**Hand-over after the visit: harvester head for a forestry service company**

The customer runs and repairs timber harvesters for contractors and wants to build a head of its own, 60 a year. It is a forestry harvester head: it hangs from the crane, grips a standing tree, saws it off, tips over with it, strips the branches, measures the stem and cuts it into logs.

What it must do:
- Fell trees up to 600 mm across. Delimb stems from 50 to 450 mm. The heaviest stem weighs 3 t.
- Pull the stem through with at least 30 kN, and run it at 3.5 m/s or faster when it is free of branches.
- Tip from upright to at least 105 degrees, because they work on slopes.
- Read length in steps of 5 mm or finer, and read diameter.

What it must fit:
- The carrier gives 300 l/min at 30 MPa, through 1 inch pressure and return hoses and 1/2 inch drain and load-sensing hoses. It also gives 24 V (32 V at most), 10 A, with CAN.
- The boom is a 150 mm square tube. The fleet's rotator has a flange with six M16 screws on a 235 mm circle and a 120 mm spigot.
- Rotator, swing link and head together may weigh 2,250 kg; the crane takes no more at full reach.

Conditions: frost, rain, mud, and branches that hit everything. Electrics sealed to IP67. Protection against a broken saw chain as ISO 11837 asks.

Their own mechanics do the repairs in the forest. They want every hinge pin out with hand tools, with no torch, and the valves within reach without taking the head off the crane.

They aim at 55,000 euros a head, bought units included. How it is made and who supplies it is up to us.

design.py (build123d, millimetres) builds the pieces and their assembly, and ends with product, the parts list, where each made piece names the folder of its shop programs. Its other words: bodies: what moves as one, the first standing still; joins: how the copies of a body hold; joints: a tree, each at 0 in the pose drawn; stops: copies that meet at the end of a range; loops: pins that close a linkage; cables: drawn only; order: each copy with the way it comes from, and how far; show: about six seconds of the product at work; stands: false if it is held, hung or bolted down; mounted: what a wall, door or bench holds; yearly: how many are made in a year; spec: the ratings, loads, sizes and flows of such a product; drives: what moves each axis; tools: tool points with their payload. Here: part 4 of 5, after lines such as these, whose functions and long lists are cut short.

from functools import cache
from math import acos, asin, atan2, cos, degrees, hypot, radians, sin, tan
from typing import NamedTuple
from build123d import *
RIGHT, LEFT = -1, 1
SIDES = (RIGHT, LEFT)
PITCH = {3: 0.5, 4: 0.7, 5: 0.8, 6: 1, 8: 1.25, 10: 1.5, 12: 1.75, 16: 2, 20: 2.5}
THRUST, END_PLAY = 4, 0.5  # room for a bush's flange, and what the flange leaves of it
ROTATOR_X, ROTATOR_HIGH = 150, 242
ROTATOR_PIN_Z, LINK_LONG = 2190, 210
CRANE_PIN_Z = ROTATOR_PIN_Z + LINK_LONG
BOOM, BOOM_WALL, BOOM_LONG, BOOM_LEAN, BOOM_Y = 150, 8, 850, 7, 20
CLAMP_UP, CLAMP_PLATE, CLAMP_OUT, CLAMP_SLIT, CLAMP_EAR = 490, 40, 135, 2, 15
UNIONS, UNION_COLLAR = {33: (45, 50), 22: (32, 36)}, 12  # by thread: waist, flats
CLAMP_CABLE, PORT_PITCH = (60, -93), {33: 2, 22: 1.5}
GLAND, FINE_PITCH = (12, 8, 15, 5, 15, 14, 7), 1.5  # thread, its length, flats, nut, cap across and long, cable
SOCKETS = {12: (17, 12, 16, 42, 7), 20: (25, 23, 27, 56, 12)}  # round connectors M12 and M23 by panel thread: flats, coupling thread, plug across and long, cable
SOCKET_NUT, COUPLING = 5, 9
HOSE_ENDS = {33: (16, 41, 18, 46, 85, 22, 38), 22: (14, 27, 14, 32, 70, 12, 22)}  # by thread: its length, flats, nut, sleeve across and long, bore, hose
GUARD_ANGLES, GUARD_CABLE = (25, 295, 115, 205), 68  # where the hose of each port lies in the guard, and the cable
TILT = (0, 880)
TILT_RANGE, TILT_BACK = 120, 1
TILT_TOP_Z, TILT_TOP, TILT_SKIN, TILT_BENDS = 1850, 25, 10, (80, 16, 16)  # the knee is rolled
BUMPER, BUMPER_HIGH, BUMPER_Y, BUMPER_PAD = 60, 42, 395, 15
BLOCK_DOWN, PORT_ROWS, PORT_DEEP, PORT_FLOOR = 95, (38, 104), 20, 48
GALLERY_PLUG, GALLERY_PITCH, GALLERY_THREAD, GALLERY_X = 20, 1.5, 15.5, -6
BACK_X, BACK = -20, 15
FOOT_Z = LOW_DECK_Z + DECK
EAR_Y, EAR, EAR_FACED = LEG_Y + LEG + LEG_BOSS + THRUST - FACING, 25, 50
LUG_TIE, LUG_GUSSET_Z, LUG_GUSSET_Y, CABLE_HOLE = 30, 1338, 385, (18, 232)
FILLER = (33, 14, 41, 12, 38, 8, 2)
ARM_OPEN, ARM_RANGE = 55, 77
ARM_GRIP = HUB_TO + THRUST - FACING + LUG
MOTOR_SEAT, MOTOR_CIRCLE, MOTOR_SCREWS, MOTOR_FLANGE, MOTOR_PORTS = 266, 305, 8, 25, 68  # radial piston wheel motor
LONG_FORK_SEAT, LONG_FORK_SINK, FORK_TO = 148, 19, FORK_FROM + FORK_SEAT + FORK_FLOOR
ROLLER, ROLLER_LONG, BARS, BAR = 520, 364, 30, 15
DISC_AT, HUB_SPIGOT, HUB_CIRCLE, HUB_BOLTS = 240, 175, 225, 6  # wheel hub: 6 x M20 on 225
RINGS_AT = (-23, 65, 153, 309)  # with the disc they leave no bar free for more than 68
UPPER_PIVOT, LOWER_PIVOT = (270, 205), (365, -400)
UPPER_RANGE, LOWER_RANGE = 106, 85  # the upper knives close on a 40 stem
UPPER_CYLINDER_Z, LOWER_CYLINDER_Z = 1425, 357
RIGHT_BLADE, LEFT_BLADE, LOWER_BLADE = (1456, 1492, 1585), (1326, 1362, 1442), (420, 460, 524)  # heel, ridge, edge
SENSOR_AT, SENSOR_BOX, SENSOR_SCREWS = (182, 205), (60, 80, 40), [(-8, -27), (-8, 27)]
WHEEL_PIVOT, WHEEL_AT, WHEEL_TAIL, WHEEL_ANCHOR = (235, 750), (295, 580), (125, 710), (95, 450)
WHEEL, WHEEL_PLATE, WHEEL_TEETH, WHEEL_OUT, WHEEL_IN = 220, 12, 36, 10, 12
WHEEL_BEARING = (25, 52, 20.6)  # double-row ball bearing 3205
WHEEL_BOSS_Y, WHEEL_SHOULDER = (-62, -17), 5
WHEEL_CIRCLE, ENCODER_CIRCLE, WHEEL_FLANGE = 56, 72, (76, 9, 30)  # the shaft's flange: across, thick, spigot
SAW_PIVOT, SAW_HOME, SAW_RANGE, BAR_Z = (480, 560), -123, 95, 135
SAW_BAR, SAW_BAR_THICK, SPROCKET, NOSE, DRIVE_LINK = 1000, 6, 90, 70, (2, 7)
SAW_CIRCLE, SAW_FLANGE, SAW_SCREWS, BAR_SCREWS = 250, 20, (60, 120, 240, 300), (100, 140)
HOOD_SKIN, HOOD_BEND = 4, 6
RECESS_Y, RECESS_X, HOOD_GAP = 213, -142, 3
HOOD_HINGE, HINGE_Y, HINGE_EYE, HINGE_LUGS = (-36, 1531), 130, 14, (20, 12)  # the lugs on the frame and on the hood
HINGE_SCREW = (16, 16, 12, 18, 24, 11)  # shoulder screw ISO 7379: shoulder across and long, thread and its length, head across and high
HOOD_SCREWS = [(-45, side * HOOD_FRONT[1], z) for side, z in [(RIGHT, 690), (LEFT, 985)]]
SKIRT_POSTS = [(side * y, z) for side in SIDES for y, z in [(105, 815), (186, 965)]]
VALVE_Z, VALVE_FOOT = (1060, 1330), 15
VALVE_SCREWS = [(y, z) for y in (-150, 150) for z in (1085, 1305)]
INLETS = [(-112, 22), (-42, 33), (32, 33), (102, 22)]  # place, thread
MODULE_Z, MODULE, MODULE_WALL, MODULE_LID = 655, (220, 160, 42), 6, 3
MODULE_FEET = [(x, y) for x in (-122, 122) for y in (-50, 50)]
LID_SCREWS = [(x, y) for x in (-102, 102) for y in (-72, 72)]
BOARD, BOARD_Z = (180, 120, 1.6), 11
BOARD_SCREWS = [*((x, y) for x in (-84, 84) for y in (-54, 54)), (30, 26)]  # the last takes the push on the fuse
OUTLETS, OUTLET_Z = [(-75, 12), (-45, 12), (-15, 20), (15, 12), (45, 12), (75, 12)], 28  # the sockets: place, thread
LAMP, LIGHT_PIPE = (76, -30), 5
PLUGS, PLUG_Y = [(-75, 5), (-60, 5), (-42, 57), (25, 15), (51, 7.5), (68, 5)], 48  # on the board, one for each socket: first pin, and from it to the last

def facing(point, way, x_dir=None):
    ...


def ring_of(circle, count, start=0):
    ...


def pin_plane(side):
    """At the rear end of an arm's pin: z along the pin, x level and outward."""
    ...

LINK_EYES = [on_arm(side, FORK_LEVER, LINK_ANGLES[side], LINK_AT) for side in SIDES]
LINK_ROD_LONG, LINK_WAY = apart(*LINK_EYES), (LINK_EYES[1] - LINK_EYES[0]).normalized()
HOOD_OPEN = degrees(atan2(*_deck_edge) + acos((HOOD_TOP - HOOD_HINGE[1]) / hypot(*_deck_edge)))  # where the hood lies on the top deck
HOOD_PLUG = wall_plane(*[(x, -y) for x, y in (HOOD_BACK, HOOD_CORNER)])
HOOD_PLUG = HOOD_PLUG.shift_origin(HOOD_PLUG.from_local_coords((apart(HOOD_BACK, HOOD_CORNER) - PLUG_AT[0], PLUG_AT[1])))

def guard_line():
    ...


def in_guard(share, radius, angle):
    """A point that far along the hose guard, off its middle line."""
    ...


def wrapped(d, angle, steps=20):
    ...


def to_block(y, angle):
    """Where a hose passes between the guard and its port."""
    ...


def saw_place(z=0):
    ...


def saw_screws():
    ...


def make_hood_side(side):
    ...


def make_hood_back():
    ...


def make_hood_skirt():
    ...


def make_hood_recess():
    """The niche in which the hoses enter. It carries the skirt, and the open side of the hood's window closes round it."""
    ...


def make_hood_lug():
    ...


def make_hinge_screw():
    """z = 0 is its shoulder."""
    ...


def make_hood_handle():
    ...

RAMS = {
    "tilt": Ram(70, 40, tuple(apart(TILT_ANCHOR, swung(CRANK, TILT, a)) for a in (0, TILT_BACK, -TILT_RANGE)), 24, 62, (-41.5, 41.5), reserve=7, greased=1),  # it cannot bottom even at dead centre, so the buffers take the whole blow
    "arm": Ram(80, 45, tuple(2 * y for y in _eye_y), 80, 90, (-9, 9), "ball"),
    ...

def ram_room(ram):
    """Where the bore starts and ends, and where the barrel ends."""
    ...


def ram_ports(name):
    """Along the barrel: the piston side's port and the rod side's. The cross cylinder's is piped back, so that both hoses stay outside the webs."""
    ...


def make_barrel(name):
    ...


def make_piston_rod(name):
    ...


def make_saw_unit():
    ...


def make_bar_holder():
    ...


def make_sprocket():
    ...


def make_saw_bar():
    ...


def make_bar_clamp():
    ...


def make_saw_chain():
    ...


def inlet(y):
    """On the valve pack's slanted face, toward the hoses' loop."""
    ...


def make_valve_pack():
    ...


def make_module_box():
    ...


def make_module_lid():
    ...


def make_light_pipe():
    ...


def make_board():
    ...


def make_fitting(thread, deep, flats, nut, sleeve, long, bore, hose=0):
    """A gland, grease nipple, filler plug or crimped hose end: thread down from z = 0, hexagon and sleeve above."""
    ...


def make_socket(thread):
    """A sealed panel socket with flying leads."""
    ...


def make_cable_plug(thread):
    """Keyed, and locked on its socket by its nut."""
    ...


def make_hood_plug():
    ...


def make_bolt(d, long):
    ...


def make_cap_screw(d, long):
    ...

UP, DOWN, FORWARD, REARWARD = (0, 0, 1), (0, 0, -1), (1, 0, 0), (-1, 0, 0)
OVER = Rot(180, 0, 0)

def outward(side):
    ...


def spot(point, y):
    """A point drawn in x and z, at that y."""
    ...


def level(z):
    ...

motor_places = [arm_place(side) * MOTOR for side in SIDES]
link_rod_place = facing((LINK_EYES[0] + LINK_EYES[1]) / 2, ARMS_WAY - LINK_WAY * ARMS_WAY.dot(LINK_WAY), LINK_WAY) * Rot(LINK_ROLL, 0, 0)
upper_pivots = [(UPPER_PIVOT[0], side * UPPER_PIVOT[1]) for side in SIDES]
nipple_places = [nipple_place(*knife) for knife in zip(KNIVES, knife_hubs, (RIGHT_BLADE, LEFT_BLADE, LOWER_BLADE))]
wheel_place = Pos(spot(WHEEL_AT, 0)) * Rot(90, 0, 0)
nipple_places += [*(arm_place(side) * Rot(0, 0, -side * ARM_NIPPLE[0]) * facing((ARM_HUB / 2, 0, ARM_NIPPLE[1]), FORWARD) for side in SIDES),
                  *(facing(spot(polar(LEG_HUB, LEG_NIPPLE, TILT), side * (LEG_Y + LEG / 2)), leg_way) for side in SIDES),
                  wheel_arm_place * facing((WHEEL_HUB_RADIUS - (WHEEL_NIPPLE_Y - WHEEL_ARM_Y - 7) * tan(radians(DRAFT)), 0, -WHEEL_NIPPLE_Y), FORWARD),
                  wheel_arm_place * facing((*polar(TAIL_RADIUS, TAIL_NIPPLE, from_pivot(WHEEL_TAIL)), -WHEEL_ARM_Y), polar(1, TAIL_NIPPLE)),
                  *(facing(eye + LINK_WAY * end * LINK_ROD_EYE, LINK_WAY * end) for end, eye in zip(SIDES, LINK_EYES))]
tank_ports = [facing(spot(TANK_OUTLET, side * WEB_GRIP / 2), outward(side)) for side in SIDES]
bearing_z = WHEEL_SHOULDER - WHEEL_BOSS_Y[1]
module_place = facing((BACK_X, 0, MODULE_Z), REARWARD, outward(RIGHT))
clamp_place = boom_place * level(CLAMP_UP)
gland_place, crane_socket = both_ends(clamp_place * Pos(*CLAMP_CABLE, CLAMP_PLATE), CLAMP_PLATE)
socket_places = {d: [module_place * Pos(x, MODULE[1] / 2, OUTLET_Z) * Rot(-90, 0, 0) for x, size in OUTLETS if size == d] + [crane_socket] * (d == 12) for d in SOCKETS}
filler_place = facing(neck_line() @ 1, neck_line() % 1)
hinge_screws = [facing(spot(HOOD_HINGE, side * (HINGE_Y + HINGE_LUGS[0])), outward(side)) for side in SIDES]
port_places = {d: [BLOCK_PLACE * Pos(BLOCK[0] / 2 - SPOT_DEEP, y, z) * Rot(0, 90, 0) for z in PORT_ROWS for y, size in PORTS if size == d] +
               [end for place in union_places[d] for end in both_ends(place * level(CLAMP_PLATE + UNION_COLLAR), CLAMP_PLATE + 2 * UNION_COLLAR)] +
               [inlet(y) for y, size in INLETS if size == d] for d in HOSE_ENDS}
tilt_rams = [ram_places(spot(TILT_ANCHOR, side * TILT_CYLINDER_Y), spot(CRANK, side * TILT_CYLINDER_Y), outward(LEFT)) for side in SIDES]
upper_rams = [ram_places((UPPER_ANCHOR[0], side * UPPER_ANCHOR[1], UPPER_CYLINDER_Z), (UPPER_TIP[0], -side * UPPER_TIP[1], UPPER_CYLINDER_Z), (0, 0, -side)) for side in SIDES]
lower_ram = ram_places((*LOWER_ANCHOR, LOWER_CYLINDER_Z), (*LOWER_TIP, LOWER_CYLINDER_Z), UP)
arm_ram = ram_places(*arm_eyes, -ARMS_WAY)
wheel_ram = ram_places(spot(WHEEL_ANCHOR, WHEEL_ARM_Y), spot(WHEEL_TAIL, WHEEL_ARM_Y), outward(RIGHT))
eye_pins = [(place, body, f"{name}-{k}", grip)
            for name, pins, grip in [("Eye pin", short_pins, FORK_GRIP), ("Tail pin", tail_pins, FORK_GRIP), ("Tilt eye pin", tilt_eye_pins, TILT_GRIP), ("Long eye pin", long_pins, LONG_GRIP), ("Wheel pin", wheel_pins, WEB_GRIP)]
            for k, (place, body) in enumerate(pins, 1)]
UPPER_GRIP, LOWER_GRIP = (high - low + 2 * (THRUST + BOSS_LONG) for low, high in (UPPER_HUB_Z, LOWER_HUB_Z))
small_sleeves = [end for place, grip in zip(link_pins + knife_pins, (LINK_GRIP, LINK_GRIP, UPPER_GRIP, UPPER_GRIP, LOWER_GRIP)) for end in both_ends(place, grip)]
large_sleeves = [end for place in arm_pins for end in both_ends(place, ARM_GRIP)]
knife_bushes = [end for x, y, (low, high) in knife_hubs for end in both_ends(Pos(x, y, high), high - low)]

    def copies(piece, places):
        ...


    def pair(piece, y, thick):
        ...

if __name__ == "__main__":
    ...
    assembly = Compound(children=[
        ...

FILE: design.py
        *copies(make_cap_screw(6, 20), [wheel_place * Pos(x, y, 8 - WHEEL_BOSS_Y[0]) for x, y in ring_of(ENCODER_CIRCLE, 3)]),  # Encoder screw
        wheel_ram[0] * make_barrel("wheel"),  # Wheel barrel-1
        wheel_ram[1] * make_piston_rod("wheel"),  # Wheel rod-1

        saw_place(BAR_Z) * make_saw_unit(),  # Saw unit-1
        saw_place(BAR_Z) * make_bar_holder(),  # Bar holder-1
        saw_place(BAR_Z) * make_sprocket(),  # Sprocket-1
        *copies(make_cap_screw(16, 40), [Pos(x, y, FOOT_Z + SAW_FLANGE) for x, y in saw_screws()]),  # Saw screw
        saw_place(BAR_Z) * make_saw_bar(),  # Saw bar-1
        saw_place(BAR_Z) * make_saw_chain(),  # Saw chain-1
        saw_place(BAR_Z - SAW_BAR_THICK / 2) * OVER * make_bar_clamp(),  # Bar clamp-1
        *copies(make_bolt(12, 35), [saw_place(BAR_Z - SAW_BAR_THICK / 2 - 10) * Pos(x, 0) * OVER for x in BAR_SCREWS]),  # Bar bolt

        make_valve_pack(),  # Valve pack-1
        *copies(make_cap_screw(12, 30), [facing((BACK_X - VALVE_FOOT, y, z), REARWARD) for y, z in VALVE_SCREWS]),  # Valve screw
        module_place * make_module_box(),  # Module box-1
        module_place * level(BOARD_Z) * make_board(),  # Control board-1
        module_place * level(MODULE[2]) * make_module_lid(),  # Module lid-1
        *copies(make_cap_screw(3, 8), [module_place * Pos(x, y, BOARD_Z + BOARD[2]) for x, y in BOARD_SCREWS]),  # Board screw
        *copies(make_cap_screw(4, 12), [module_place * Pos(x, y, MODULE[2] + MODULE_LID) for x, y in LID_SCREWS]),  # Module lid screw
        *copies(make_cap_screw(6, 16), [module_place * Pos(x, y, 5) for x, y in MODULE_FEET]),  # Module screw
        module_place * Pos(*LAMP, MODULE[2] + MODULE_LID) * make_light_pipe(),  # Light pipe-1
        gland_place * make_fitting(*GLAND),  # Cable gland-1
        *copies(make_socket(12), socket_places[12]),  # Cable socket
        *copies(make_cable_plug(12), [place * level(SOCKET_NUT) for place in socket_places[12]]),  # Cable plug
        *copies(make_socket(20), socket_places[20]),  # Harness socket
        *copies(make_cable_plug(20), [place * level(SOCKET_NUT) for place in socket_places[20]]),  # Harness plug

        make_hood_back(),  # Hood back-1
        make_hood_side(RIGHT),  # Right hood side-1
        make_hood_side(LEFT),  # Left hood side-1
        make_hood_skirt(),  # Hood skirt-1
        make_hood_recess(),  # Hood recess-1
        make_hood_handle(),  # Hood handle-1
        HOOD_PLUG.location * make_hood_plug(),  # Hood plug-1
        *pair(make_hood_lug(), HINGE_Y + HINGE_LUGS[0] + END_PLAY, HINGE_LUGS[1]),  # Hood lug
        *copies(make_hinge_screw(), hinge_screws),  # Hinge screw
        *copies(make_bolt(12, 25), [facing((x, y, z), (0, y, 0)) for x, y, z in HOOD_SCREWS] + [facing((RECESS_X - HOOD_SKIN, y, z), REARWARD) for y, z in SKIRT_POSTS]),  # Hood bolt
    ])


# ---------------------------------------------------------------- the product

RED, YELLOW, BLACK, GREY = "#e0303a paint", "#f0b428 paint", "#23262b paint", "#4a4f58 paint"
PLATE, SHEET, PIN_STEEL, CASTING, WEAR, BRONZE = "structural steel S355", "mild steel S235", "alloy steel 42CrMo4", "cast steel", "wear steel 450 HB", "phosphor bronze"


def made(material, finish, *names):
    return {name: {"folder": name.lower().replace(" ", "_"), "material": material, "finish": finish} for name in names}


def bought(what, finish, kg, material="steel", **more):
    return {"bought": what, "finish": finish, "material": material, "grams": round(kg * 1000), **more}


def thread(male, d, start, end, pitch=None):
    return {"male": male, "d": d, "pitch": pitch or PITCH[d], "from": list(start), "to": list(end)}


def cylinder(name, what, barrel_kg, rod_kg):
    return {f"{name} barrel": bought(what, BLACK, barrel_kg), f"{name} rod": bought(what, "chrome", rod_kg)}


def c(name, *numbers):
    """Copies of a piece: the first, one by its number, or a run from one number to another."""
    numbers = numbers or (1,)
    return [f"{name}-{k}" for k in range(numbers[0], numbers[-1] + 1)]


def one_each(*names):
    return [f"{name}-1" for name in names]


def two_each(*names):
    return [copy for name in names for copy in c(name, 1, 2)]


def listed(vector):
    return list(Vector(vector))


ROTATOR, FEED_MOTOR = "rotator: hydraulic vane motor with thrust bearing, 16 t, 3000 Nm at 25 MPa", "radial piston wheel motor 934 cc, 35 MPa"
DAMPER = "two-way swing damper with a multi-disc brake and a greased bush on each pin, 2500 Nm"
SAW, BEARING = "harvester saw unit, 32 cc motor, double-acting rack feed, chain oiler, tensioner, chain catcher and home sensor", "double-row ball bearing 3205-2RS"
ARM_CYLINDER, ENCLOSURE = "hydraulic cylinder 80/45 x 370, 30 MPa, with greased ball eyes", "die-cast enclosure 220 x 160 x 45, IP67"
LINK_JOINT, EYES = "spherical plain bearing GEH35ES-2RS, 35 x 62 x 35", "with bushed and greased eyes"
CONNECTORS = [("Cable", 12, "M12, 4 poles, 12 A", 0.02), ("Harness", 20, "M23, 16 poles, 8 A", 0.05)]
pieces = {
    **made(PLATE, GREY, "Boom tip", "Boom end", "Boom fork", "Boom pad", "Hose clamp", "Clamp cap"),
    **made(PLATE, RED, "Tilt top", "Tilt rear plate", "Right shoulder", "Left shoulder", "Tilt leg", "Leg boss", "Tilt cheek", "Tilt rib", "Tilt belly", "Bumper pad", "Tilt spacer"),
    **made(PLATE, YELLOW, "Lock strap"),
    **made(PLATE, RED, "Back plate", "Right web", "Left web", "Top web", "Top deck", "Knife deck", "Side wall", "Knife guard", "Anchor plate", "Rear lug", "Front lug", "Lug tie", "Lug gusset", "Ear beam",
           "Right tilt ear", "Left tilt ear", "Crank plate", "Side plate", "Crank boss", "Side rib", "Tank top", "Tank front", "Filler neck", "Tilt stop", "Knife shelf", "Left shelf", "Low wall", "Saw web",
           "Anchor lug", "Lug brace", "Low deck", "Saw box back", "Saw box end", "Saw box floor", "Floor rail", "Shot guard", "Saw housing back", "Saw housing front", "Lid post", "Saw lid", "Knife boss",
           "Hood block", "Hinge lug", "Link rod"),
    **made(CASTING, RED, "Frame centre", "Right arm", "Left arm"), **made(WEAR, RED, "Long rail", "Short rail"),
    **made(SHEET, RED, "Right hose cover", "Left hose cover", "Right motor cover", "Left motor cover"),
    **made(SHEET, BLACK, "Hood back", "Right hood side", "Left hood side", "Hood skirt", "Hood recess", "Hood handle"), **made(PLATE, BLACK, "Hood lug"),
    **made(PIN_STEEL, YELLOW, "Right knife", "Left knife", "Lower knife"), **made(PIN_STEEL, RED, "Top knife", "Fixed knife"),
    **made(PLATE, GREY, "Roller ring", "Roller disc"), **made(WEAR, GREY, "Spike bar", "Measuring wheel"), **made(CASTING, RED, "Wheel arm"),
    **made(PIN_STEEL, "zinc steel", "Link pin", "Tilt pin", "Arm pin", "Upper knife pin", "Lower knife pin", "Eye pin", "Tail pin", "Tilt eye pin", "Long eye pin", "Wheel pin", "Fork pin",
           "Long fork pin", "Small sleeve", "Large sleeve", "Wheel shaft"),
    **made(PLATE, "zinc steel", "Pin washer", "Hose block", "Sensor housing"),
    **made(BRONZE, "bronze", "Tilt bush", "Arm bush", "Knife bush", "Wheel bush"), **made("FR4", "green", "Control board"),
    "Swing link": bought(DAMPER, GREY, 16), "Upper brake": bought(DAMPER, GREY, 7), "Lower brake": bought(DAMPER, GREY, 4),
    "Rotator housing": bought(ROTATOR, GREY, 33), "Rotator shaft": bought(ROTATOR, GREY, 24),
    **cylinder("Tilt", f"hydraulic cylinder 70/40 x 320, 30 MPa, {EYES}", 8, 6), **cylinder("Arm", ARM_CYLINDER, 13, 7), "Eye ball": bought(ARM_CYLINDER, "steel", 0.2),
    **cylinder("Upper", f"cushioned hydraulic cylinder 63/32 x 135, 30 MPa, {EYES}", 5, 2.5), **cylinder("Lower", f"cushioned hydraulic cylinder 70/36 x 160, 30 MPa, {EYES}", 10, 3.5),
    **cylinder("Wheel", "hydraulic cylinder 32/20 x 40, 21 MPa, with a bushed and greased eye", 3, 1.6),
    "Motor case": bought(FEED_MOTOR, BLACK, 62),
    "Motor hub": bought(FEED_MOTOR, "steel", 24, threads=[thread(False, 20, (x, y, DISC_AT), (x, y, DISC_AT - 30.9)) for x, y in ring_of(HUB_CIRCLE, HUB_BOLTS)]),
    "Link race": bought(LINK_JOINT, "blackened steel", 0.17), "Link ball": bought(LINK_JOINT, "blackened steel", 0.26),
    **{f"{name} union": bought(f"hose union with two ISO 9974-1 ports M{d}x{PORT_PITCH[d]}, 40 MPa", "zinc steel", kg,
                               threads=[thread(False, d, (0, 0, z), (0, 0, z + way * (HOSE_ENDS[d][0] + 2)), PORT_PITCH[d]) for z, way in [(-UNION_COLLAR, 1), (CLAMP_PLATE + UNION_COLLAR, -1)]])
       for name, d, kg in [("Large", 33, 0.55), ("Small", 22, 0.35)]},
    "Hinge screw": bought("shoulder screw ISO 7379 16 x 16, M12", "blackened steel", 0.07, threads=[thread(True, HINGE_SCREW[2], (0, 0, 0), (0, 0, -HINGE_SCREW[3]))]),
    "Bumper": bought("rubber buffer 60 x 42, stud M12", "black rubber", 0.2, "rubber NR", threads=[thread(True, 12, (0, 0, 0), (0, 0, 1 - BUMPER_PAD))]),
    "Large hose end": bought("crimped swivel hose end 1 inch, M33x2 with NBR face seal", "zinc steel", 0.7, threads=[thread(True, 33, (0, 0, 0), (0, 0, -16), 2)]),
    "Small hose end": bought("crimped swivel hose end 1/2 inch, M22x1.5 with NBR face seal", "zinc steel", 0.25, threads=[thread(True, 22, (0, 0, 0), (0, 0, -14), 1.5)]),
    "Gallery plug": bought("screw plug DIN 906 M20x1.5, with sealant", "zinc steel", 0.02, threads=[thread(True, GALLERY_PLUG, (0, 0, 0), (0, 0, -10), GALLERY_PITCH)]),
    "Filler plug": bought("filler plug with breather valve, M33x2", "zinc steel", 0.25, threads=[thread(True, FILLER[0], (0, 0, 0), (0, 0, -FILLER[1]), PORT_PITCH[FILLER[0]])]),
    "Drain plug": bought("screw plug DIN 906 M12x1.5, with sealant", "zinc steel", 0.006, threads=[thread(True, 12, (0, 0, 0), (0, 0, -8), FINE_PITCH)]),
    "Oil hose end": bought("crimped swivel hose end 1/4 inch, M12x1.5 with NBR face seal", "zinc steel", 0.06, threads=[thread(True, 12, (0, 0, 0), (0, 0, -12), FINE_PITCH)]),
    "Pressure hose": bought("compact spiral hydraulic hose 1 inch, ISO 18752, 35 MPa, least bend radius 150", "black rubber", 4, "rubber NBR"),
    "Hose guard": bought("spiral hose guard 100/112, 1.4 m", "#23262b plastic", 2.4, "HDPE"),
    "Grease nipple": bought("grease nipple DIN 71412 M10", "zinc steel", 0.01, threads=[thread(True, 10, (0, 0, 0), (0, 0, -8))]),
    "Magnet ring": bought("magnetic pole ring 74 x 100", "black", 0.2, "ferrite"),
    "Diameter sensor": bought("magnetic angle sensor M18x1.5, 5 V, 0.5 to 4.5 V out", "stainless steel", 0.1, threads=[thread(True, 18, (0, 0, 0), (0, 0, -SENSOR_BOX[0]), 1.5)]),
    "Bearing outer ring": bought(BEARING, "steel", 0.1), "Bearing inner ring": bought(BEARING, "steel", 0.08),
    "Circlip": bought("circlip DIN 471 25 x 1.2", "blackened steel", 0.002, "spring steel", flexible=True),
    "Encoder magnet": bought("disc magnet 10 x 6, magnetised across", "nickel", 0.004, "neodymium"),
    "Length encoder": bought("shaftless magnetic encoder 5 V, 256 pulses, IP69K", "stainless steel", 0.5),
    "Saw unit": bought(SAW, BLACK, 38), "Sprocket": bought(SAW, "steel", 1.3),
    "Bar holder": bought(SAW, "steel", 8, threads=[thread(False, 12, (x, 0, SAW_BAR_THICK / 2), (x, 0, 28)) for x in BAR_SCREWS]),
    "Bar clamp": bought("bar clamp plate of the saw", "steel", 0.3), "Saw bar": bought("harvester guide bar 1000 mm, 0.404 inch", "#b5281e paint", 3.4),
    "Saw chain": bought("harvester saw chain 0.404 inch", "steel", 0.9),
    "Valve pack": bought("proportional valve pack 300 l/min, 35 MPa, 24 V coils of 0.8 A", GREY, 85, "cast iron",
                         threads=[thread(False, d, inlet(y).position, (inlet(y) * level(-PORT_DEEP)).position, PORT_PITCH[d]) for y, d in INLETS]),
    "Module box": bought(ENCLOSURE, "aluminium", 1.3, "aluminium", threads=[*(thread(False, 3, (x, y, BOARD_Z), (x, y, 2)) for x, y in BOARD_SCREWS),
                                                                         *(thread(False, 4, (x, y, MODULE[2]), (x, y, MODULE[2] - 14)) for x, y in LID_SCREWS),
                                                                         *(thread(False, d, (x, MODULE[1] / 2, OUTLET_Z), (x, MODULE[1] / 2 - MODULE_WALL, OUTLET_Z), FINE_PITCH) for x, d in OUTLETS)]),
    "Module lid": bought("gasketed lid for the enclosure", "aluminium", 0.3, "aluminium"),
    "Light pipe": bought("ribbed press-in light pipe 5 x 30, sealed, IP67", "clear", 0.001, "PC"),
    "Cable gland": bought("cable gland M12x1.5, IP68", "nickel", 0.02, "brass", threads=[thread(True, 12, (0, 0, 0), (0, 0, -8), FINE_PITCH)]),
    **{f"{name} socket": bought(f"panel socket {kind}, IP67, with flying leads", "nickel", kg, "brass",
                                threads=[thread(True, d, (0, 0, 0), (0, 0, -8), FINE_PITCH), thread(True, SOCKETS[d][1], (0, 0, SOCKET_NUT + COUPLING), (0, 0, SOCKET_NUT), 1)]) for name, d, kind, kg in CONNECTORS},
    **{f"{name} plug": bought(f"cable plug {kind}, IP67", "black plastic", kg, "PA6", threads=[thread(False, SOCKETS[d][1], (0, 0, 0), (0, 0, COUPLING + 1), 1)]) for name, d, kind, kg in CONNECTORS},
    "Grommet": bought("rubber grommet 36 x 15", "black rubber", 0.015, "rubber NBR"),
    "Hood plug": bought("rubber blanking plug 22", "light grey rubber", 0.01, "rubber EPDM"),
    # Screws from M8 up are of class 10.9, and every screw is set in medium-strength threadlocker
    **{name: {"bought": standard} for name, standard in {
        "Rotator screw": "ISO4762 M16x45", "Block screw": "ISO4762 M10x140", "Tilt bolt": "ISO4017 M16x200", "Tilt washer": "ISO7089 M16", "Fork screw": "ISO4762 M10x90", "Lid bolt": "ISO4017 M12x25",
        "Cover bolt": "ISO4017 M8x12", "Long fork screw": "ISO4762 M10x150", "Motor screw": "ISO4762 M16x50", "Hub bolt": "ISO4017 M20x50", "Top knife bolt": "ISO4017 M20x50",
        "Sleeve bolt": "ISO4017 M16x35", "Pin bolt": "ISO4017 M10x20", "Sensor bolt": "ISO4017 M8x35", "Wheel screw": "ISO4762 M8x20", "Encoder screw": "ISO4762 M6x20",
        "Saw screw": "ISO4762 M16x40", "Bar bolt": "ISO4017 M12x35", "Valve screw": "ISO4762 M12x30", "Board screw": "ISO4762 M3x8", "Module lid screw": "ISO4762 M4x12",
        "Module screw": "ISO4762 M6x16", "Fixed knife screw": "ISO4762 M12x35", "Hood bolt": "ISO4017 M12x25", "Clamp bolt": "ISO4017 M10x35", "Pad screw": "ISO4762 M16x20",
        "Blanking bolt": "ISO4017 M8x12", "Lock bolt": "ISO4017 M16x40"}.items()},
}

HAND = ("Right", "Left")
WEBS = one_each("Right web", "Left web")
FRAME_WELDED = [*one_each("Frame centre", "Back plate", "Top web", "Top deck", "Knife deck", "Knife guard", "Lug tie", "Ear beam", "Right tilt ear", "Left tilt ear", "Side rib", "Knife shelf", "Left shelf",
                          "Low wall", "Saw web", "Anchor lug", "Lug brace", "Low deck", "Saw box back", "Saw box end", "Saw box floor", "Floor rail", "Shot guard", "Saw housing back", "Saw housing front",
                          "Tank top", "Tank front", "Filler neck", "Long rail", "Short rail"), *WEBS,
                *two_each("Side wall", "Anchor plate", "Rear lug", "Front lug", "Lug gusset", "Side plate", "Crank plate", "Crank boss", "Tilt stop", "Hood block", "Hinge lug"), *c("Lid post", 1, 7), *c("Knife boss", 1, 6)]
bodies = {
    "crane": [*one_each("Boom tip", "Boom end", "Boom pad", "Hose clamp", "Clamp cap", "Link pin", "Upper brake", "Cable gland"), *two_each("Boom fork", "Pad screw", "Small sleeve", "Sleeve bolt", "Large union", "Small union"),
              *c("Clamp bolt", 1, 3), *c("Large hose end", 5, 8), *c("Small hose end", 5, 8), "Cable socket-6", "Cable plug-6"],
    "link": ["Swing link-1"],
    "rotator": ["Rotator housing-1", "Lower brake-1", "Link pin-2", *c("Small sleeve", 3, 4), *c("Sleeve bolt", 3, 4)],
    "tilt frame": [*one_each("Rotator shaft", "Tilt top", "Tilt rear plate", "Right shoulder", "Left shoulder", "Tilt belly", "Hose block", "Pressure hose", "Hose guard"), *c("Rotator screw", 1, 6),
                   *two_each("Tilt leg", "Tilt cheek", "Tilt rib", "Bumper pad", "Bumper", "Tilt bush", "Tilt spacer", "Block screw"), *c("Gallery plug", 1, 4), *c("Large hose end", 1, 4), *c("Small hose end", 1, 4),
                   *c("Grease nipple", 6, 7), *c("Leg boss", 1, 4), *c("Blanking bolt", 1, 4), *c("Lock strap", 1, 2), *c("Lock bolt", 1, 4)],
    "frame": [*FRAME_WELDED, *one_each("Saw lid", "Top knife", "Fixed knife", "Lower knife pin", "Saw unit", "Valve pack", "Module box", "Control board", "Module lid", "Hood skirt", "Hood recess",
                                       "Filler plug", "Drain plug", "Oil hose end", "Light pipe", "Harness socket", "Harness plug"),
              *two_each("Grommet", "Tilt pin", "Tilt washer", "Tilt bolt", "Arm pin", "Upper knife pin", "Sensor housing", "Diameter sensor", "Hinge screw"), *c("Lid bolt", 1, 3), *c("Small sleeve", 5, 10),
              *c("Large sleeve", 1, 6), *c("Sleeve bolt", 5, 14), *c("Fork pin", 2, 3), *c("Fork screw", 2, 3), *c("Hood bolt", 3, 6), *c("Blanking bolt", 5, 9), *c("Large hose end", 9, 10), *c("Small hose end", 9, 10),
              *(copy for name in ("Top knife bolt", "Fixed knife screw", "Sensor bolt", "Saw screw", "Valve screw", "Module lid screw", "Module screw") for copy in c(name, 1, 4)),
              *c("Board screw", 1, 5), *c("Cable socket", 1, 5), *c("Cable plug", 1, 5)],
    "hood": [*one_each("Hood back", "Right hood side", "Left hood side", "Hood handle", "Hood plug"), *two_each("Hood lug")],
    "link rod": ["Link rod-1", *two_each("Link race"), *c("Grease nipple", 10, 11)],
    "lower knife": ["Lower knife-1", *c("Knife bush", 5, 6), "Grease nipple-3"],
    "wheel arm": [*one_each("Wheel arm", "Bearing outer ring", "Length encoder"), *c("Wheel bush", 1, 2), *c("Encoder screw", 1, 3), *c("Grease nipple", 8, 9)],
    "measuring wheel": [*one_each("Measuring wheel", "Wheel shaft", "Bearing inner ring", "Circlip", "Encoder magnet"), *c("Wheel screw", 1, 4)],
    "saw bar": [*one_each("Bar holder", "Saw bar", "Saw chain", "Bar clamp"), *c("Bar bolt", 1, 2)],
    "sprocket": ["Sprocket-1"],
    **{f"{name.lower()} {part}": [f"{name} {part}-1"] for name in ("Arm", "Lower", "Wheel") for part in ("barrel", "rod")},
}
FORKS = [one_each("Fork pin", "Fork screw"), one_each("Long fork pin", "Long fork screw")]
RINGS = [c("Roller ring", k * len(RINGS_AT) + 1, (k + 1) * len(RINGS_AT)) for k in range(len(HAND))]
for k, hand in enumerate(HAND):
    side, n = hand.lower(), k + 1
    bodies[f"{side} hood bolt"] = [f"Hood bolt-{n}"]
    bodies[f"{side} arm"] = [*one_each(f"{hand} arm", f"{hand} hose cover", f"{hand} motor cover"), f"Link ball-{n}", f"Eye ball-{n}", *FORKS[k], f"Motor case-{n}", f"Grease nipple-{3 + n}",
                             *c("Cover bolt", 2 * n - 1, 2 * n), *c("Arm bush", 2 * n - 1, 2 * n), *c("Motor screw", k * MOTOR_SCREWS + 1, n * MOTOR_SCREWS)]
    bodies[f"{side} roller"] = [f"Motor hub-{n}", f"Roller disc-{n}", *RINGS[k], *c("Spike bar", k * BARS + 1, n * BARS), *c("Hub bolt", k * HUB_BOLTS + 1, n * HUB_BOLTS)]
    bodies[f"{side} knife"] = [f"{hand} knife-1", *c("Knife bush", 2 * n - 1, 2 * n), f"Grease nipple-{n}", f"Magnet ring-{n}"]
    bodies |= {f"{side} {name.lower()} {part}": [f"{name} {part}-{n}"] for name in ("Tilt", "Upper") for part in ("barrel", "rod")}
for k, (_, body, pin, _) in enumerate(eye_pins, 1):
    bodies[body] += [pin, f"Pin washer-{k}", f"Pin bolt-{k}"]


def welded(copy, *others):
    return [[copy, other, "weld"] for other in others]


# All welds are MAG fillet or corner welds; those round the chain oil tank are unbroken
joins = [
    *welded("Boom end-1", "Boom tip-1", *c("Boom fork", 1, 2)), *welded("Boom tip-1", "Hose clamp-1", "Boom pad-1"), *(["Clamp cap-1", union, "clamp"] for union in two_each("Large union", "Small union")),
    *welded("Tilt rear plate-1", "Tilt top-1", *two_each("Tilt leg", "Tilt cheek", "Tilt rib"), "Right shoulder-1", "Left shoulder-1"),
    *welded("Tilt top-1", *c("Tilt rib", 1, 2), "Right shoulder-1", "Left shoulder-1"), *welded("Tilt belly-1", *two_each("Tilt rib", "Tilt cheek")),
    *welded("Low deck-1", "Saw box back-1", "Saw box end-1", "Back plate-1", *WEBS, "Frame centre-1", "Low wall-1", "Saw web-1", "Saw housing back-1", "Saw housing front-1",
            *c("Lid post", 1, 3), "Knife boss-5", "Shot guard-1"),
    *welded("Saw box floor-1", "Saw box back-1", "Saw box end-1"), *welded("Saw box back-1", "Saw box end-1"), *welded("Saw housing back-1", "Saw housing front-1"),
    *welded("Floor rail-1", "Saw box floor-1", "Saw box back-1", "Saw box end-1"),
    *welded("Back plate-1", *WEBS, *two_each("Side wall", "Anchor plate", "Side plate", "Lug gusset", "Hood block", "Hinge lug"), *c("Lid post", 4, 7),
            *one_each("Top web", "Top deck", "Knife shelf", "Left shelf", "Anchor lug", "Lug brace")),
    *welded("Frame centre-1", *WEBS, *two_each("Front lug"), *one_each("Top web", "Top deck", "Knife deck", "Long rail", "Short rail")),
    *welded("Top deck-1", "Top web-1", *c("Side wall", 1, 2), "Knife boss-2", "Knife boss-4"), *welded("Knife deck-1", "Top web-1", "Knife boss-1", "Knife boss-3"),
    *welded("Knife guard-1", "Side wall-1"), *welded("Lug tie-1", *WEBS), *welded("Ear beam-1", *WEBS, *two_each("Side plate", "Crank plate"), "Right tilt ear-1", "Left tilt ear-1"),
    *welded("Tank top-1", *WEBS, "Back plate-1", "Tank front-1"), *welded("Tank front-1", *WEBS, "Low deck-1"), *welded("Filler neck-1", "Left web-1"),
    *welded("Knife shelf-1", "Right web-1", "Side plate-1", "Low wall-1", "Knife boss-6"), *welded("Left shelf-1", "Left web-1", "Side plate-2"), *welded("Saw web-1", "Side plate-2"),
    *welded("Side rib-1", "Side plate-1"), *welded("Lug brace-1", "Anchor lug-1"),
    *welded("Hood back-1", "Right hood side-1", "Left hood side-1", "Hood handle-1", *c("Hood lug", 1, 2)), *welded("Hood recess-1", "Hood skirt-1"),
    *(["Link rod-1", race, "press"] for race in c("Link race", 1, 2)),
    *(["Lower knife-1", bush, "press"] for bush in c("Knife bush", 5, 6)),
    *(["Wheel arm-1", part, "press"] for part in (*c("Wheel bush", 1, 2), "Bearing outer ring-1")), ["Wheel shaft-1", "Bearing inner ring-1", "press"], ["Hood plug-1", "Right hood side-1", "press"],
    ["Wheel shaft-1", "Encoder magnet-1", "glue"], ["Module lid-1", "Light pipe-1", "press"], *(["Back plate-1", grommet, "press"] for grommet in c("Grommet", 1, 2)),
    ["Large hose end-4", "Pressure hose-1", "crimp"],
    ["Hose guard-1", "Pressure hose-1", "tie"],
]

for k, hand in enumerate(HAND):
    n = k + 1
    joins += [*welded(f"Tilt leg-{n}", f"{hand} shoulder-1", f"Bumper pad-{n}", f"Tilt spacer-{n}", *c("Leg boss", 2 * n - 1, 2 * n)), *welded(f"Rear lug-{n}", WEBS[k]), *welded(f"Lug gusset-{n}", f"Rear lug-{n}", WEBS[k]),
              *welded(f"Side plate-{n}", f"Tilt stop-{n}", f"Crank boss-{n}"),
              *welded(f"{hand} arm-1", f"{hand} hose cover-1"), [f"Tilt leg-{n}", f"Tilt bush-{n}", "press"], [f"{hand} knife-1", f"Magnet ring-{n}", "glue"],
              *([f"{hand} arm-1", bush, "press"] for bush in c("Arm bush", 2 * n - 1, 2 * n)), *([f"{hand} knife-1", bush, "press"] for bush in c("Knife bush", 2 * n - 1, 2 * n)),
              *(seam for bar in c("Spike bar", k * BARS + 1, n * BARS) for seam in welded(bar, f"Roller disc-{n}", *RINGS[k]))]


def joint(name, kind, on, moves, at, axis, span=None, **more):
    return {"name": name, "type": kind, "on": on, "moves": moves, "at": listed(at), "axis": listed(axis), **({"range": span} if span else {}), **more}


def way_of(place):
    return Plane(place).z_dir


BOLT_OUT = 15 * 360
joints = [
    # The head hangs by its weight, and the damper's brakes hold it against 2500 Nm on each pin
    joint("side swing", "hinge", "crane", "link", (ROTATOR_X, 0, CRANE_PIN_Z), FORWARD, [-60, 60], holds_by="load"),
    joint("fore swing", "hinge", "link", "rotator", (ROTATOR_X, 0, ROTATOR_PIN_Z), outward(LEFT), [-60, 60], holds_by="load"),
    joint("rotator", "hinge", "rotator", "tilt frame", (ROTATOR_X, 0, TILT_TOP_Z + 140), UP, [-150, 150]),
    joint("tilt", "hinge", "tilt frame", "frame", spot(TILT, 0), outward(LEFT), [-TILT_BACK, TILT_RANGE]),
    joint("link rod", "ball", "right arm", "link rod", LINK_EYES[0], way_of(link_rod_place), {"tilt": [-12, 12], "lean": [-12, 12], "turn": [-90, 90]}),
    # With the head laid down on its buffers, the lock straps turned onto its stops and both bolts out, the hood swings past the top of its arc and lies on the top deck
    *(joint(f"{hand} hood bolt", "screw", "frame", f"{hand} hood bolt", at, outward(side), [0, BOLT_OUT], pitch=PITCH[12], comes_out=True) for side, hand, at in zip(SIDES, ("right", "left"), HOOD_SCREWS)),
    joint("hood", "hinge", "frame", "hood", spot(HOOD_HINGE, 0), outward(LEFT), [0, HOOD_OPEN], holds_by="hand", after={"tilt": TILT_RANGE, "right hood bolt": BOLT_OUT, "left hood bolt": BOLT_OUT}),
    joint("lower knife", "hinge", "frame", "lower knife", (*LOWER_PIVOT, LOWER_BLADE[1]), UP, [0, LOWER_RANGE]),
    joint("wheel arm", "hinge", "frame", "wheel arm", spot(WHEEL_PIVOT, 0), outward(LEFT), [-WHEEL_OUT, WHEEL_IN]),
    joint("measuring wheel", "hinge", "wheel arm", "measuring wheel", spot(WHEEL_AT, -bearing_z - WHEEL_BEARING[2] / 2), outward(LEFT)),
    joint("saw bar", "hinge", "frame", "saw bar", (*SAW_PIVOT, BAR_Z + 50), UP, [0, SAW_RANGE]),
    joint("sprocket", "hinge", "frame", "sprocket", (*SAW_PIVOT, BAR_Z + 70), UP),
]
loops = [{"between": ["link rod", "left arm"], "type": "ball", "at": listed(LINK_EYES[1]), "axis": list(way_of(link_rod_place))}]


def ram_joints(name, size, on, pushes, places, kind="hinge"):
    """A cylinder swings on one body, slides in itself, and closes a loop on another."""
    (base, tip), ends = places, RAMS[size].ends
    along = Plane(base).x_dir
    joints.append(joint(f"{name} barrel", kind, on, f"{name} barrel", base.position, way_of(base), **({"span": [-10, 10]} if kind == "ball" else {})))
    joints.append(joint(f"{name} rod", "slide", f"{name} barrel", f"{name} rod", base.position + along * ram_room(RAMS[size])[1], along, [round(end(ends) - ends[0], 2) for end in (min, max)]))
    loops.append({"between": [f"{name} rod", pushes], "at": listed(tip.position), "axis": list(way_of(tip)), **({"type": "ball"} if kind == "ball" else {})})


for k, (side, hand) in enumerate(zip(SIDES, ("right", "left"))):
    pin = pin_plane(side)
    joints += [joint(f"{hand} arm", "hinge", "frame", f"{hand} arm", pin.from_local_coords((0, 0, ARM_GRIP / 2)), pin.z_dir * -side, [0, ARM_RANGE]),
               joint(f"{hand} roller", "hinge", f"{hand} arm", f"{hand} roller", (motor_places[k] * level(120)).position, way_of(motor_places[k]) * -side),
               joint(f"{hand} knife", "hinge", "frame", f"{hand} knife", (*upper_pivots[k], UPPER_CYLINDER_Z), (0, 0, -side), [0, UPPER_RANGE])]
    ram_joints(f"{hand} tilt", "tilt", "tilt frame", "frame", tilt_rams[k])
    ram_joints(f"{hand} upper", "upper", "frame", f"{hand} knife", upper_rams[k])
ram_joints("lower", "lower", "frame", "lower knife", lower_ram)
ram_joints("wheel", "wheel", "frame", "wheel arm", wheel_ram)
ram_joints("arm", "arm", "right arm", "left arm", arm_ram, "ball")


def drive(name, fixed, moving, rated, peak, speed):
    return {"joint": name, "by": [fixed, moving], "rated": rated, "peak": peak, "speed": speed}


# Rated at 25 MPa and peak at 30 MPa, in the direction that does the work, unless a line says otherwise
drives = [
    drive("rotator", "Rotator housing-1", "Rotator shaft-1", 3000, 3500, 120),
    drive("tilt", "Tilt barrel-1", "Tilt rod-1", 23500, 28000, 70),
    drive("right arm", "Arm barrel-1", "Arm rod-1", 11500, 14000, 60),  # on each arm, at the mean lever; the one cylinder pulls both
    *(drive(f"{hand} roller", f"Motor case-{n}", f"Motor hub-{n}", 3700, 4400, 1000) for n, hand in enumerate(("right", "left"), 1)),
    *(drive(f"{hand} knife", f"Upper barrel-{n}", f"Upper rod-{n}", 4000, 4800, 120) for n, hand in enumerate(("right", "left"), 1)),  # at the mean lever
    drive("lower knife", "Lower barrel-1", "Lower rod-1", 5000, 6200, 120),  # at its own setting of 12 MPa, and its shock valve's 15 MPa, which guards the blade
    drive("wheel arm", "Wheel barrel-1", "Wheel rod-1", 270, 440, 100),  # at 5 and 8 MPa: 1.6 kN on the stem
    drive("saw bar", "Saw unit-1", "Bar holder-1", 350, 400, 90), drive("sprocket", "Saw unit-1", "Sprocket-1", 125, 150, 51000),
]


def line(d, *runs, finish="black rubber"):
    """A hose or cable; each run is a body and the points that it carries."""
    bodies_on, points = zip(*((body, Vector(point)) for body, *run in runs for point in run))
    steps = [(b - a).normalized() / (b - a).length for a, b in zip(points, points[1:])]
    ways = [(before + after).normalized() for before, after in zip(steps[:1] + steps, steps + steps[-1:])]
    return {"d": d, "finish": finish, "through": [[body, listed(point), listed(way)] for body, point, way in zip(bodies_on, points, ways)]}


def off(place, *lengths):
    return [(place * level(z)).position for z in lengths]


def hose_end(size, k):
    long = HOSE_ENDS[size][2] + HOSE_ENDS[size][4]
    return off(port_places[size][k], long, long + 20)


def ram_port(size, places, rod_side):
    """The last two points of a hose to a cylinder."""
    return [(places[0] * Pos(ram_ports(size)[rod_side], RAMS[size].bore / 2 + 13 + out)).position for out in (5, 0)]


def on_side(side, *points):
    return [(x, side * y, z) for x, y, z in points]


def outlet(k):
    """From the board's plug through the module's socket."""
    x = PLUGS[k][0] + PLUGS[k][1] / 2
    out, size = OUTLETS[k]
    start = [(x, PLUG_Y, BOARD_Z + 5), ((x + out) / 2, PLUG_Y + 12, OUTLET_Z - 1)] if size == 12 else [(out, PLUG_Y, OUTLET_Z - 2)]
    end = SOCKET_NUT + SOCKETS[size][3]
    return [(module_place * Pos(*point)).position for point in [*start, *((out, MODULE[1] / 2 + y, OUTLET_Z) for y in (-MODULE_WALL, 8, end - 10, end, end + 10))]]


# Oil, from the carrier's pump, 300 l/min at 30 MPa: pressure and return in 1 inch, drain and load sensing in 1/2 inch hoses, by the crane's unions and the
#   hose block to the valve pack. From there two hoses each go to both feed motors, the saw motor, the saw feed and the seven cylinders, sized for 8 to 10 m/s, and each
#   motor's case has its own 1/4 inch line back to the pack's drain; the carrier feeds the rotator. The pack's shock valves guard each port. The saw feed's valve is
#   spring-offset, so the bar is driven home whenever its coil is off. Chain oil runs from the tank to the saw unit's own pump.
# 24 V (32 at most), 10 A, from the carrier through its emergency stop and door switch, which thus drop every valve: supply cable (with CAN) by the plugs on the crane and the module to J1, then fuse F1.
#   Valve coils, 24 V and 0.8 A each, eight at a time at most, return to ground: each has its own high-side switch on the control board, and a main switch ahead of them all
#   is opened as soon as the coils' measured current is not what was ordered. A wire that chafes to the frame or a switch that sticks thus moves nothing. Coil harness from J2.
# 5 V, 0.3 A, from the board's regulator: its controller, and through a resettable fuse both diameter sensors (J3, J4), the length encoder (J5) and the saw's home sensor (J6), each on its own cable.
VALVE_FLOOR = VALVE_Z[0] + 4
cables = []
for (size, at_clamp, at_block), angle in zip([(22, 4, 2), (33, 4, 2), (33, 6, 3), (22, 6, 3)], GUARD_ANGLES):
    d, y = HOSE_ENDS[size][-1], port_places[size][at_block].position.Y
    guarded = wrapped(d, angle)[:1] if (size, at_block) == (33, 3) else [*wrapped(d, angle), *to_block(y, angle), *hose_end(size, at_block)[::-1]]
    cables += [line(d, ("crane", *hose_end(size, at_clamp), *off(port_places[size][at_clamp], BOOM_LONG - CLAMP_UP - CLAMP_PLATE))),
               line(d, ("crane", *hose_end(size, at_clamp + 1), *off(port_places[size][at_clamp + 1], 200)), ("tilt frame", in_guard(0, 40, angle) - (guard_line() % 0) * 130, *guarded))]
LOOP = [(-325, 1535), (-500, 1385), (-645, 1235), (-690, 1085), (-645, 940), (-520, 862), (-385, 872)]
for size, d, k, swell in [(22, 40, 0, 0), (33, 52, 0, 14), (33, 52, 1, 26), (22, 36, 1, 55)]:
    bow = [(x - swell * n * (7 - n) / 12, port_places[size][8 + k].position.Y, z) for n, (x, z) in enumerate(LOOP)]
    cables.append(line(d, ("tilt frame", hose_end(size, k)[0], *bow[:4]), ("frame", *bow[4:], *hose_end(size, 8 + k)[::-1])))
for k, (side, hand) in enumerate(zip(SIDES, ("right", "left"))):
    for d, back, z, y, v in [(28, 0, 1208, 572, -16), (28, 0, 1180, 588, 16), (13, 20, 1194, 594, -42)]:
        cables.append(line(d, ("frame", *on_side(side, (-130, 214 + back, z), (-105, 214 + back, z), (-14, 226 + back * 0.6, z), (38 - back, 305, z - 4), (54 - back, 410, z - 4))),
                           (f"{hand} arm", *on_side(side, (78 - back, 520, z + 4), (150, y, z + 12), (215, y + 14, z + 8)),
                            *((motor_places[k] * Pos(u, -side * v, w)).position for u, w in [(-215, -198), (-140, -168), (-88, -147), (-MOTOR_PORTS * cos(asin(v / MOTOR_PORTS)), -138)]))))
    cables.append(line(72, ("frame", *on_side(side, (37, 325, 1193), (48, 405, 1193))), finish="black plastic"))  # the sleeve round the three
    for rod_side, run in enumerate([[(-205, 42, 1326), (-205, 42, 1350), (-165, 45, 1420), (-100, 62, 1428)], [(-222, 15, 1326), (-222, 15, 1350), (-170, 18, 1424), (-70, 40, 1425), (-25, 48, 1425), (0, 48, 1425), (50, 58, 1425)]]):
        cables.append(line(18, ("frame", *on_side(side, *run)), (f"{hand} upper barrel", *ram_port("upper", upper_rams[k], rod_side))))
    cables.append(line(13, ("crane", *((ROTATOR_X + side * x, y, z) for x, y, z in [(9, 14, 2720), (9, -2, 2620), (12, -50, 2510), (30, -118, 2400)])),
                       ("rotator", *((ROTATOR_X + side * x, y, TILT_TOP_Z + z) for x, y, z in [(34, -160, 380), (24, -158, 292), (18, -106, 255), (18, -98, 255)]))))
    cables.append(line(7, ("frame", *outlet(5 if side == RIGHT else 0), *on_side(side, (-36, 120, 862), (-30, 226, 930), (-45, 238, 1060), (-30, 215, 1128), (-12, 196, 1146), (14, 196, 1170), (16, 200, 1240),
                                                                                 *((*CABLE_HOLE, LUG_GUSSET_Z + z) for z in (-10, 22)), (18, 270, 1480), (60, 225, 1605), (124, 205, 1620), (134, 205, 1620)))))
    for rod_side, run in enumerate([[(-208, 196, 1472), (-194, 275, 1442), (-192, 328, 1452)], [(-228, 196, 1450), (-199, 246, 1420), (-194, 322, 1335), (-196, 342, 1265), (-210, 343, 1205)]]):
        cables.append(line(22, ("tilt frame", (-345, 178 + side * 12, 1500 - 24 * rod_side), (-280, 160 + side * 32, 1494 - 24 * rod_side),
                                *[(-262, -110, 1490 - 24 * rod_side)] * (side == RIGHT), *on_side(side, *run)),
                           (f"{hand} tilt barrel", *ram_port("tilt", tilt_rams[k], rod_side))))
cables += [
    line(56, ("tilt frame", (-345, 178, 1488), (-420, 176, 1456), (-510, 172, 1366), (-575, 166, 1230)),
         ("frame", (-570, 162, 1060), (-470, 158, 945), (-345, 156, 920), *off(inlet(156), 50, 0))),
    *(line(22, ("frame", (x, -100, VALVE_FLOOR), (x, -100, 1035), (x + 10, y + 20, 890), (-40, y, 800), (15, y, 752), (x + 170, y - 25, 640), (x + 190, y - 15, 520), *run), ("lower barrel", *ram_port("lower", lower_ram, rod_side)))
      for rod_side, (x, y, run) in enumerate([(-95, -165, [(68, -160, 420), (44, -192, 368)]), (-65, -192, [(160, -195, 430), (198, -235, 370)])])),
    *(line(13, ("frame", (-60, y, VALVE_FLOOR), (-60, y, 1040), (-35, y, 930), (10, y, 830), (18, (y - 35) / 2, z)), ("wheel barrel", *ram_port("wheel", wheel_ram, rod_side)))
      for rod_side, (y, z) in enumerate([(-18, 610), (-50, 660)])),
    *(line(25, ("frame", (-60, y, VALVE_FLOOR), (-60, y, 1040), (-10, y, 960), (80, y, 945), *run), ("arm barrel", *ram_port("arm", arm_ram, rod_side)))
      for rod_side, (y, run) in enumerate([(18, [(160, 0, 942), (200, -60, 941), (205, -125, 942)]), (46, [(160, 25, 965), (200, -50, 968), (205, -115, 970)])])),
    line(10, ("frame", *off(tank_ports[1], 32, 50), (285, 290, 292), (318, 420, 300), (352, 462, 302), (372, 478, 303), (384, 488, 300))),
    *(line(d, ("frame", (x, y0, VALVE_FLOOR), (x, y0, 1035), (x + 12, y - 25, 920), (-12, y, z), (u, v, 620), (u + 5, v + 5, 530), (u + 80, v + 75, 400), *end))
      for d, x, y0, y, z, u, v, end in [(32, -72, 78, 164, 800, 112, 178, [(335, 425, 346), (410, 482, 354), (440, 515, 356)]), (32, -106, 88, 198, 750, 96, 212, [(318, 462, 352), (385, 505, 364), (426, 536, 366)]),
                                        (13, -48, 108, 196, 828, 134, 208, [(322, 440, 316), (358, 490, 316), (366, 503, 316)]),
                                        (13, -48, 92, 214, 820, 146, 222, [(330, 425, 318), (400, 452, 316), (440, 452, 316), (466, 468, 316), (474, 482, 316)]),
                                        (13, -100, 112, 200, 790, 124, 234, [(322, 448, 366), (385, 490, 380), (450, 515, 378)])]),
    line(7, ("frame", *outlet(1), (-40, 80, 846), (-30, 140, 846), (15, 148, 740), (85, 172, 560), (150, 270, 360), (290, 455, 318), (345, 466, 316), (385, 468, 306), (402, 470, 290))),
    line(7, ("frame", *outlet(4), (-40, -54, 832), (0, -66, 848), (34, -78, 780), (45, -80, 640), (150, -80, 585)), ("wheel arm", (255, -75, WHEEL_AT[1]), (269, -75, WHEEL_AT[1]))),
    line(12, ("frame", *outlet(2), (-75, 12, 900), (-100, 0, 1040), (-100, 0, VALVE_FLOOR))),
    line(7, ("crane", *off(clamp_place * Pos(*CLAMP_CABLE), BOOM_LONG - CLAMP_UP, CLAMP_PLATE + 20, -60, -260)),
         ("tilt frame", in_guard(0, 50, GUARD_CABLE) - (guard_line() % 0) * 130, *wrapped(7, GUARD_CABLE), in_guard(1, 46, GUARD_CABLE) + (guard_line() % 1) * 30, (-520, -70, 1470), (-520, -78, 1400), (-600, -80, 1250)),
         ("frame", (-630, -80, 1090), (-585, -80, 965), (-420, -82, 935), (-300, -130, 970), (-200, -158, 1016), (-135, -150, 1020), (-118, -70, 960), (-80, -18, 880), *outlet(3)[::-1])),
]


def put(way, travel, *copies):
    """Pieces that come in one after the other, the same way."""
    return [{"put": [copy] if isinstance(copy, str) else copy, "from": listed(Vector(way).normalized()), "travel": travel} for copy in copies]


def put_in(places, travel, copies):
    """Pieces that each come in along their own axis."""
    return [step for place, copy in zip(places, copies) for step in put(way_of(place), travel, copy)]


def group(name, first, *steps):
    return {"group": name, "steps": [{"put": [first] if isinstance(first, str) else first}, *steps]}


def ram(name, n=1):
    return [f"{name} barrel-{n}", f"{name} rod-{n}"]


def pinned(k, from_front=False):
    """A cylinder's pin with its washer and bolt; beside the webs they are first brought to their place from the front."""
    place, _, pin, grip = eye_pins[k - 1]
    return [{"put": [copy], "path": [listed(way_of(place) * side * travel), *[listed(Vector(FORWARD) * 400 + way_of(place) * side * 120)] * from_front]}
            for copy, side, travel in [(pin, 1, grip + 10), (f"Pin washer-{k}", -1, 25), (f"Pin bolt-{k}", -1, 25)]]


def expanded(pin, grip, size, first):
    """An expanding pin, with a sleeve and a bolt at each end."""
    sleeves, skip = (small_sleeves, 0) if size == "Small" else (large_sleeves, len(small_sleeves))
    ends = sleeves[first - 1:first + 1]
    return [*put(way_of(ends[0]), grip + 5, pin), *put_in(ends, 30, c(f"{size} sleeve", first, first + 1)), *put_in(ends, 40, c("Sleeve bolt", skip + first, skip + first + 1))]


def across_pin(side, angle):
    return Plane(pin_plane(side).location * Rot(0, 0, angle)).x_dir


def knife_group(name, first, *steps):
    return group(name, f"{name}-1", *put_in(knife_bushes[first - 1:], 50, c("Knife bush", first, first + 1)), *steps)


TO_RIGHT, TO_LEFT = outward(RIGHT), outward(LEFT)
order = [
    # The frame is welded up from the roof of the saw box
    {"put": ["Low deck-1"]}, *put(DOWN, 60, "Saw box back-1", "Saw box end-1", "Shot guard-1", "Floor rail-1", "Saw box floor-1"), *put(UP, 60, "Knife boss-5", "Frame centre-1", WEBS),
    *put(FORWARD, 40, "Long rail-1", "Short rail-1"), *put(REARWARD, 300, "Tank front-1", "Tank top-1", "Lug tie-1"), *put(TO_LEFT, 40, "Filler neck-1"),
    *put(TO_RIGHT, 2 * EAR_Y, "Ear beam-1"), *put(UP, 400, "Knife deck-1", ["Knife boss-1", "Knife boss-3"], "Top web-1"),
    *put(TO_RIGHT, 150, "Low wall-1"), *put(REARWARD, 100, "Back plate-1", c("Anchor plate", 1, 2), "Anchor lug-1", "Lug brace-1"), *put(UP, 60, "Top deck-1", ["Knife boss-2", "Knife boss-4"]),
    *put(TO_RIGHT, 300, "Knife shelf-1"), *put(TO_LEFT, 250, "Left shelf-1"), *put(UP, 60, "Knife boss-6"),
    *(step for n, (side, hand) in enumerate(zip(SIDES, HAND), 1) for step in [
        *put(outward(side), 300, *(f"{name}-{n}" for name in ("Side plate", "Rear lug", "Front lug", "Side wall", "Tilt stop", "Crank plate")), f"{hand} tilt ear-1"),
        *put(outward(-side), 20, f"Crank boss-{n}"), *put(UP, 25, f"Lug gusset-{n}")]),
    *put(TO_RIGHT, 25, "Knife guard-1", "Side rib-1"), *put(TO_LEFT, 200, "Saw web-1"), *put(REARWARD, 60, c("Hood block", 1, 2), c("Hinge lug", 1, 2), c("Lid post", 4, 7)),
    *put(UP, 150, c("Lid post", 1, 3), "Saw housing back-1", "Saw housing front-1"),

    # Tank fittings, fixed knife and measuring unit
    *put(way_of(filler_place), 20, "Filler plug-1"), *({"put": [copy], "path": [listed(way_of(port) * 60), [0, 0, 160], [300, 0, 0]]} for copy, port in zip(("Drain plug-1", "Oil hose end-1"), tank_ports)),
    *put(REARWARD, 150, c("Grommet", 1, 2)),
    *put(FORWARD, 300, "Fixed knife-1"), {"put": c("Fixed knife screw", 1, 4), "path": [[0, 0, 60], [300, 0, 0]]},
    group("measuring unit", "Wheel arm-1", *put(TO_RIGHT, 40, "Wheel bush-1"), *put(TO_LEFT, 40, "Wheel bush-2"), *put(TO_RIGHT, 60, ["Bearing outer ring-1", "Bearing inner ring-1"]),
          *put(TO_LEFT, 60, "Wheel shaft-1", "Measuring wheel-1", c("Wheel screw", 1, 4)), *put(TO_RIGHT, 40, "Circlip-1", "Encoder magnet-1", "Length encoder-1", c("Encoder screw", 1, 3)),
          *put_in(nipple_places[7:], 20, c("Grease nipple", 8, 9))),
    {"put": ram("Wheel"), "path": [[0, 0, 50], [350, 0, 0]]}, *put(FORWARD, 350, "@measuring unit"), *pinned(12, from_front=True), *pinned(11, from_front=True),
    {"put": ["Tail pin-1"], "path": [[0, 240, 0], [400, 0, 0]]}, *({"put": [copy], "path": [[0, -80, 0], [400, 0, 0]]} for copy in ("Pin washer-7", "Pin bolt-7")),

    # Knives and their sensors
    *(step for n, side in enumerate(SIDES, 1) for step in [group(f"sensor {n}", f"Sensor housing-{n}", *put(REARWARD, 70, f"Diameter sensor-{n}")), {"put": [f"@sensor {n}"], "path": [[0, 0, -20], [250, 0, 0]]}]),
    *put(UP, 50, c("Sensor bolt", 1, 4), "Top knife-1", c("Top knife bolt", 1, 4), c("Blanking bolt", 5, 9)),
    *(step for n, (side, hand) in enumerate(zip(SIDES, HAND), 1) for step in [
        knife_group(f"{hand} knife", 2 * n - 1, *put(UP, 30, f"Magnet ring-{n}"), *put(way_of(nipple_places[n - 1]), 20, f"Grease nipple-{n}")), *put(FORWARD, 520, ram("Upper", n)),
        *put((5, 3 * side, 0), 450, f"@{hand} knife"), *expanded(f"Upper knife pin-{n}", UPPER_GRIP, "Small", 2 * n + 3), *pinned(n), *pinned(2 + n)]),
    knife_group("Lower knife", 5, *put(way_of(nipple_places[2]), 20, "Grease nipple-3")), *put(TO_RIGHT, 250, "@Lower knife"), *expanded("Lower knife pin-1", LOWER_GRIP, "Small", 9),
    *put((-1, -2, 0), 250, ram("Lower")), *pinned(10), *pinned(5),

    # Arms, feed motors and rollers; the right arm brings the link with it
    *put(TO_RIGHT, 1100, [*ram("Arm"), *c("Eye ball", 1, 2)]),
]
link_steps = [group("link rod", "Link rod-1", *(step for n in (1, 2) for step in put(way_of(link_rod_place), 40, [f"Link race-{n}", f"Link ball-{n}"])), *put_in(nipple_places[9:], 20, c("Grease nipple", 10, 11))),
              *put(across_pin(RIGHT, -130), 120, "@link rod"), *pinned(6)]
for k, (side, hand) in enumerate(zip(SIDES, HAND)):
    n, pin, axle = k + 1, pin_plane(side), way_of(motor_places[k])
    order += [group(f"{hand} arm", f"{hand} arm-1", *put(-axle, 100, f"{hand} hose cover-1"), *put(-pin.z_dir, 60, f"Arm bush-{2 * n - 1}"), *put(pin.z_dir, 60, f"Arm bush-{2 * n}"),
                    *put(way_of(nipple_places[2 + n]), 20, f"Grease nipple-{3 + n}"), *link_steps * (side == RIGHT)),
              {"put": [f"@{hand} arm"], "path": [*[listed(across_pin(side, -35) * 40)] * (side == LEFT), listed(pin.x_dir * 130), listed(LINK_WAY * side * 750)]}, *expanded(f"Arm pin-{n}", ARM_GRIP, "Large", 2 * n - 1), *put(-pin.z_dir, LONG_FORK_SEAT + 10, *FORKS[k]),
              *put(axle, 200, [f"Motor case-{n}", f"Motor hub-{n}"], c("Motor screw", k * MOTOR_SCREWS + 1, n * MOTOR_SCREWS)),
              group(f"{hand} roller", [f"Roller disc-{n}", *RINGS[k]], *(step for j in range(BARS) for step in put(Plane(motor_places[k] * Rot(0, 0, j * 360 / BARS)).x_dir, 40, f"Spike bar-{k * BARS + j + 1}"))),
              *put(axle, 300, f"@{hand} roller", c("Hub bolt", k * HUB_BOLTS + 1, n * HUB_BOLTS)), *put(-axle, 80, f"{hand} motor cover-1", c("Cover bolt", 2 * n - 1, 2 * n))]
order += [
    # Saw
    *put(UP, 320, one_each("Saw unit", "Bar holder", "Sprocket"), c("Saw screw", 1, 4), "Saw lid-1", c("Lid bolt", 1, 3)),
    {"put": ["Saw bar-1"], "path": [[0, 0, -25], [650, -420, 0]]}, {"put": ["Saw chain-1"], "in_place": "wound"}, *put(DOWN, 150, "Bar clamp-1", c("Bar bolt", 1, 2)),

    # Control module, valves, skirt and hood; the hood comes down over the hoses
    group("control module", "Module box-1", *put(UP, 20, c("Cable socket", 1, 5), "Harness socket-1"),
          *put(REARWARD, 50, "Control board-1", c("Board screw", 1, 5), "Module lid-1", "Light pipe-1", c("Module lid screw", 1, 4))),
    *put(REARWARD, 300, "@control module", c("Module screw", 1, 4), "Valve pack-1", c("Valve screw", 1, 4)), *put(UP, 20, c("Cable plug", 1, 5), "Harness plug-1"),
    group("skirt", "Hood recess-1", *put(REARWARD, 60, "Hood skirt-1")), *put(REARWARD, 300, "@skirt"), *put(REARWARD, 30, c("Hood bolt", 3, 6)),
    *put(way_of(inlet(0)), 30, c("Large hose end", 9, 10), c("Small hose end", 9, 10)),
    group("hood", "Hood back-1", *put(TO_RIGHT, 60, "Right hood side-1"), *put(TO_LEFT, 60, "Left hood side-1"), *put(REARWARD, 40, "Hood handle-1"), *put(UP, 20, c("Hood lug", 1, 2)),
          *put(HOOD_PLUG.z_dir, 20, "Hood plug-1")),
    {"put": ["@hood"], "path": [[-40, 0, 0], [-300, 0, 100]]}, *put_in(hinge_screws, 40, c("Hinge screw", 1, 2)), *(step for n, side in enumerate(SIDES, 1) for step in put(outward(side), 30, f"Hood bolt-{n}")),
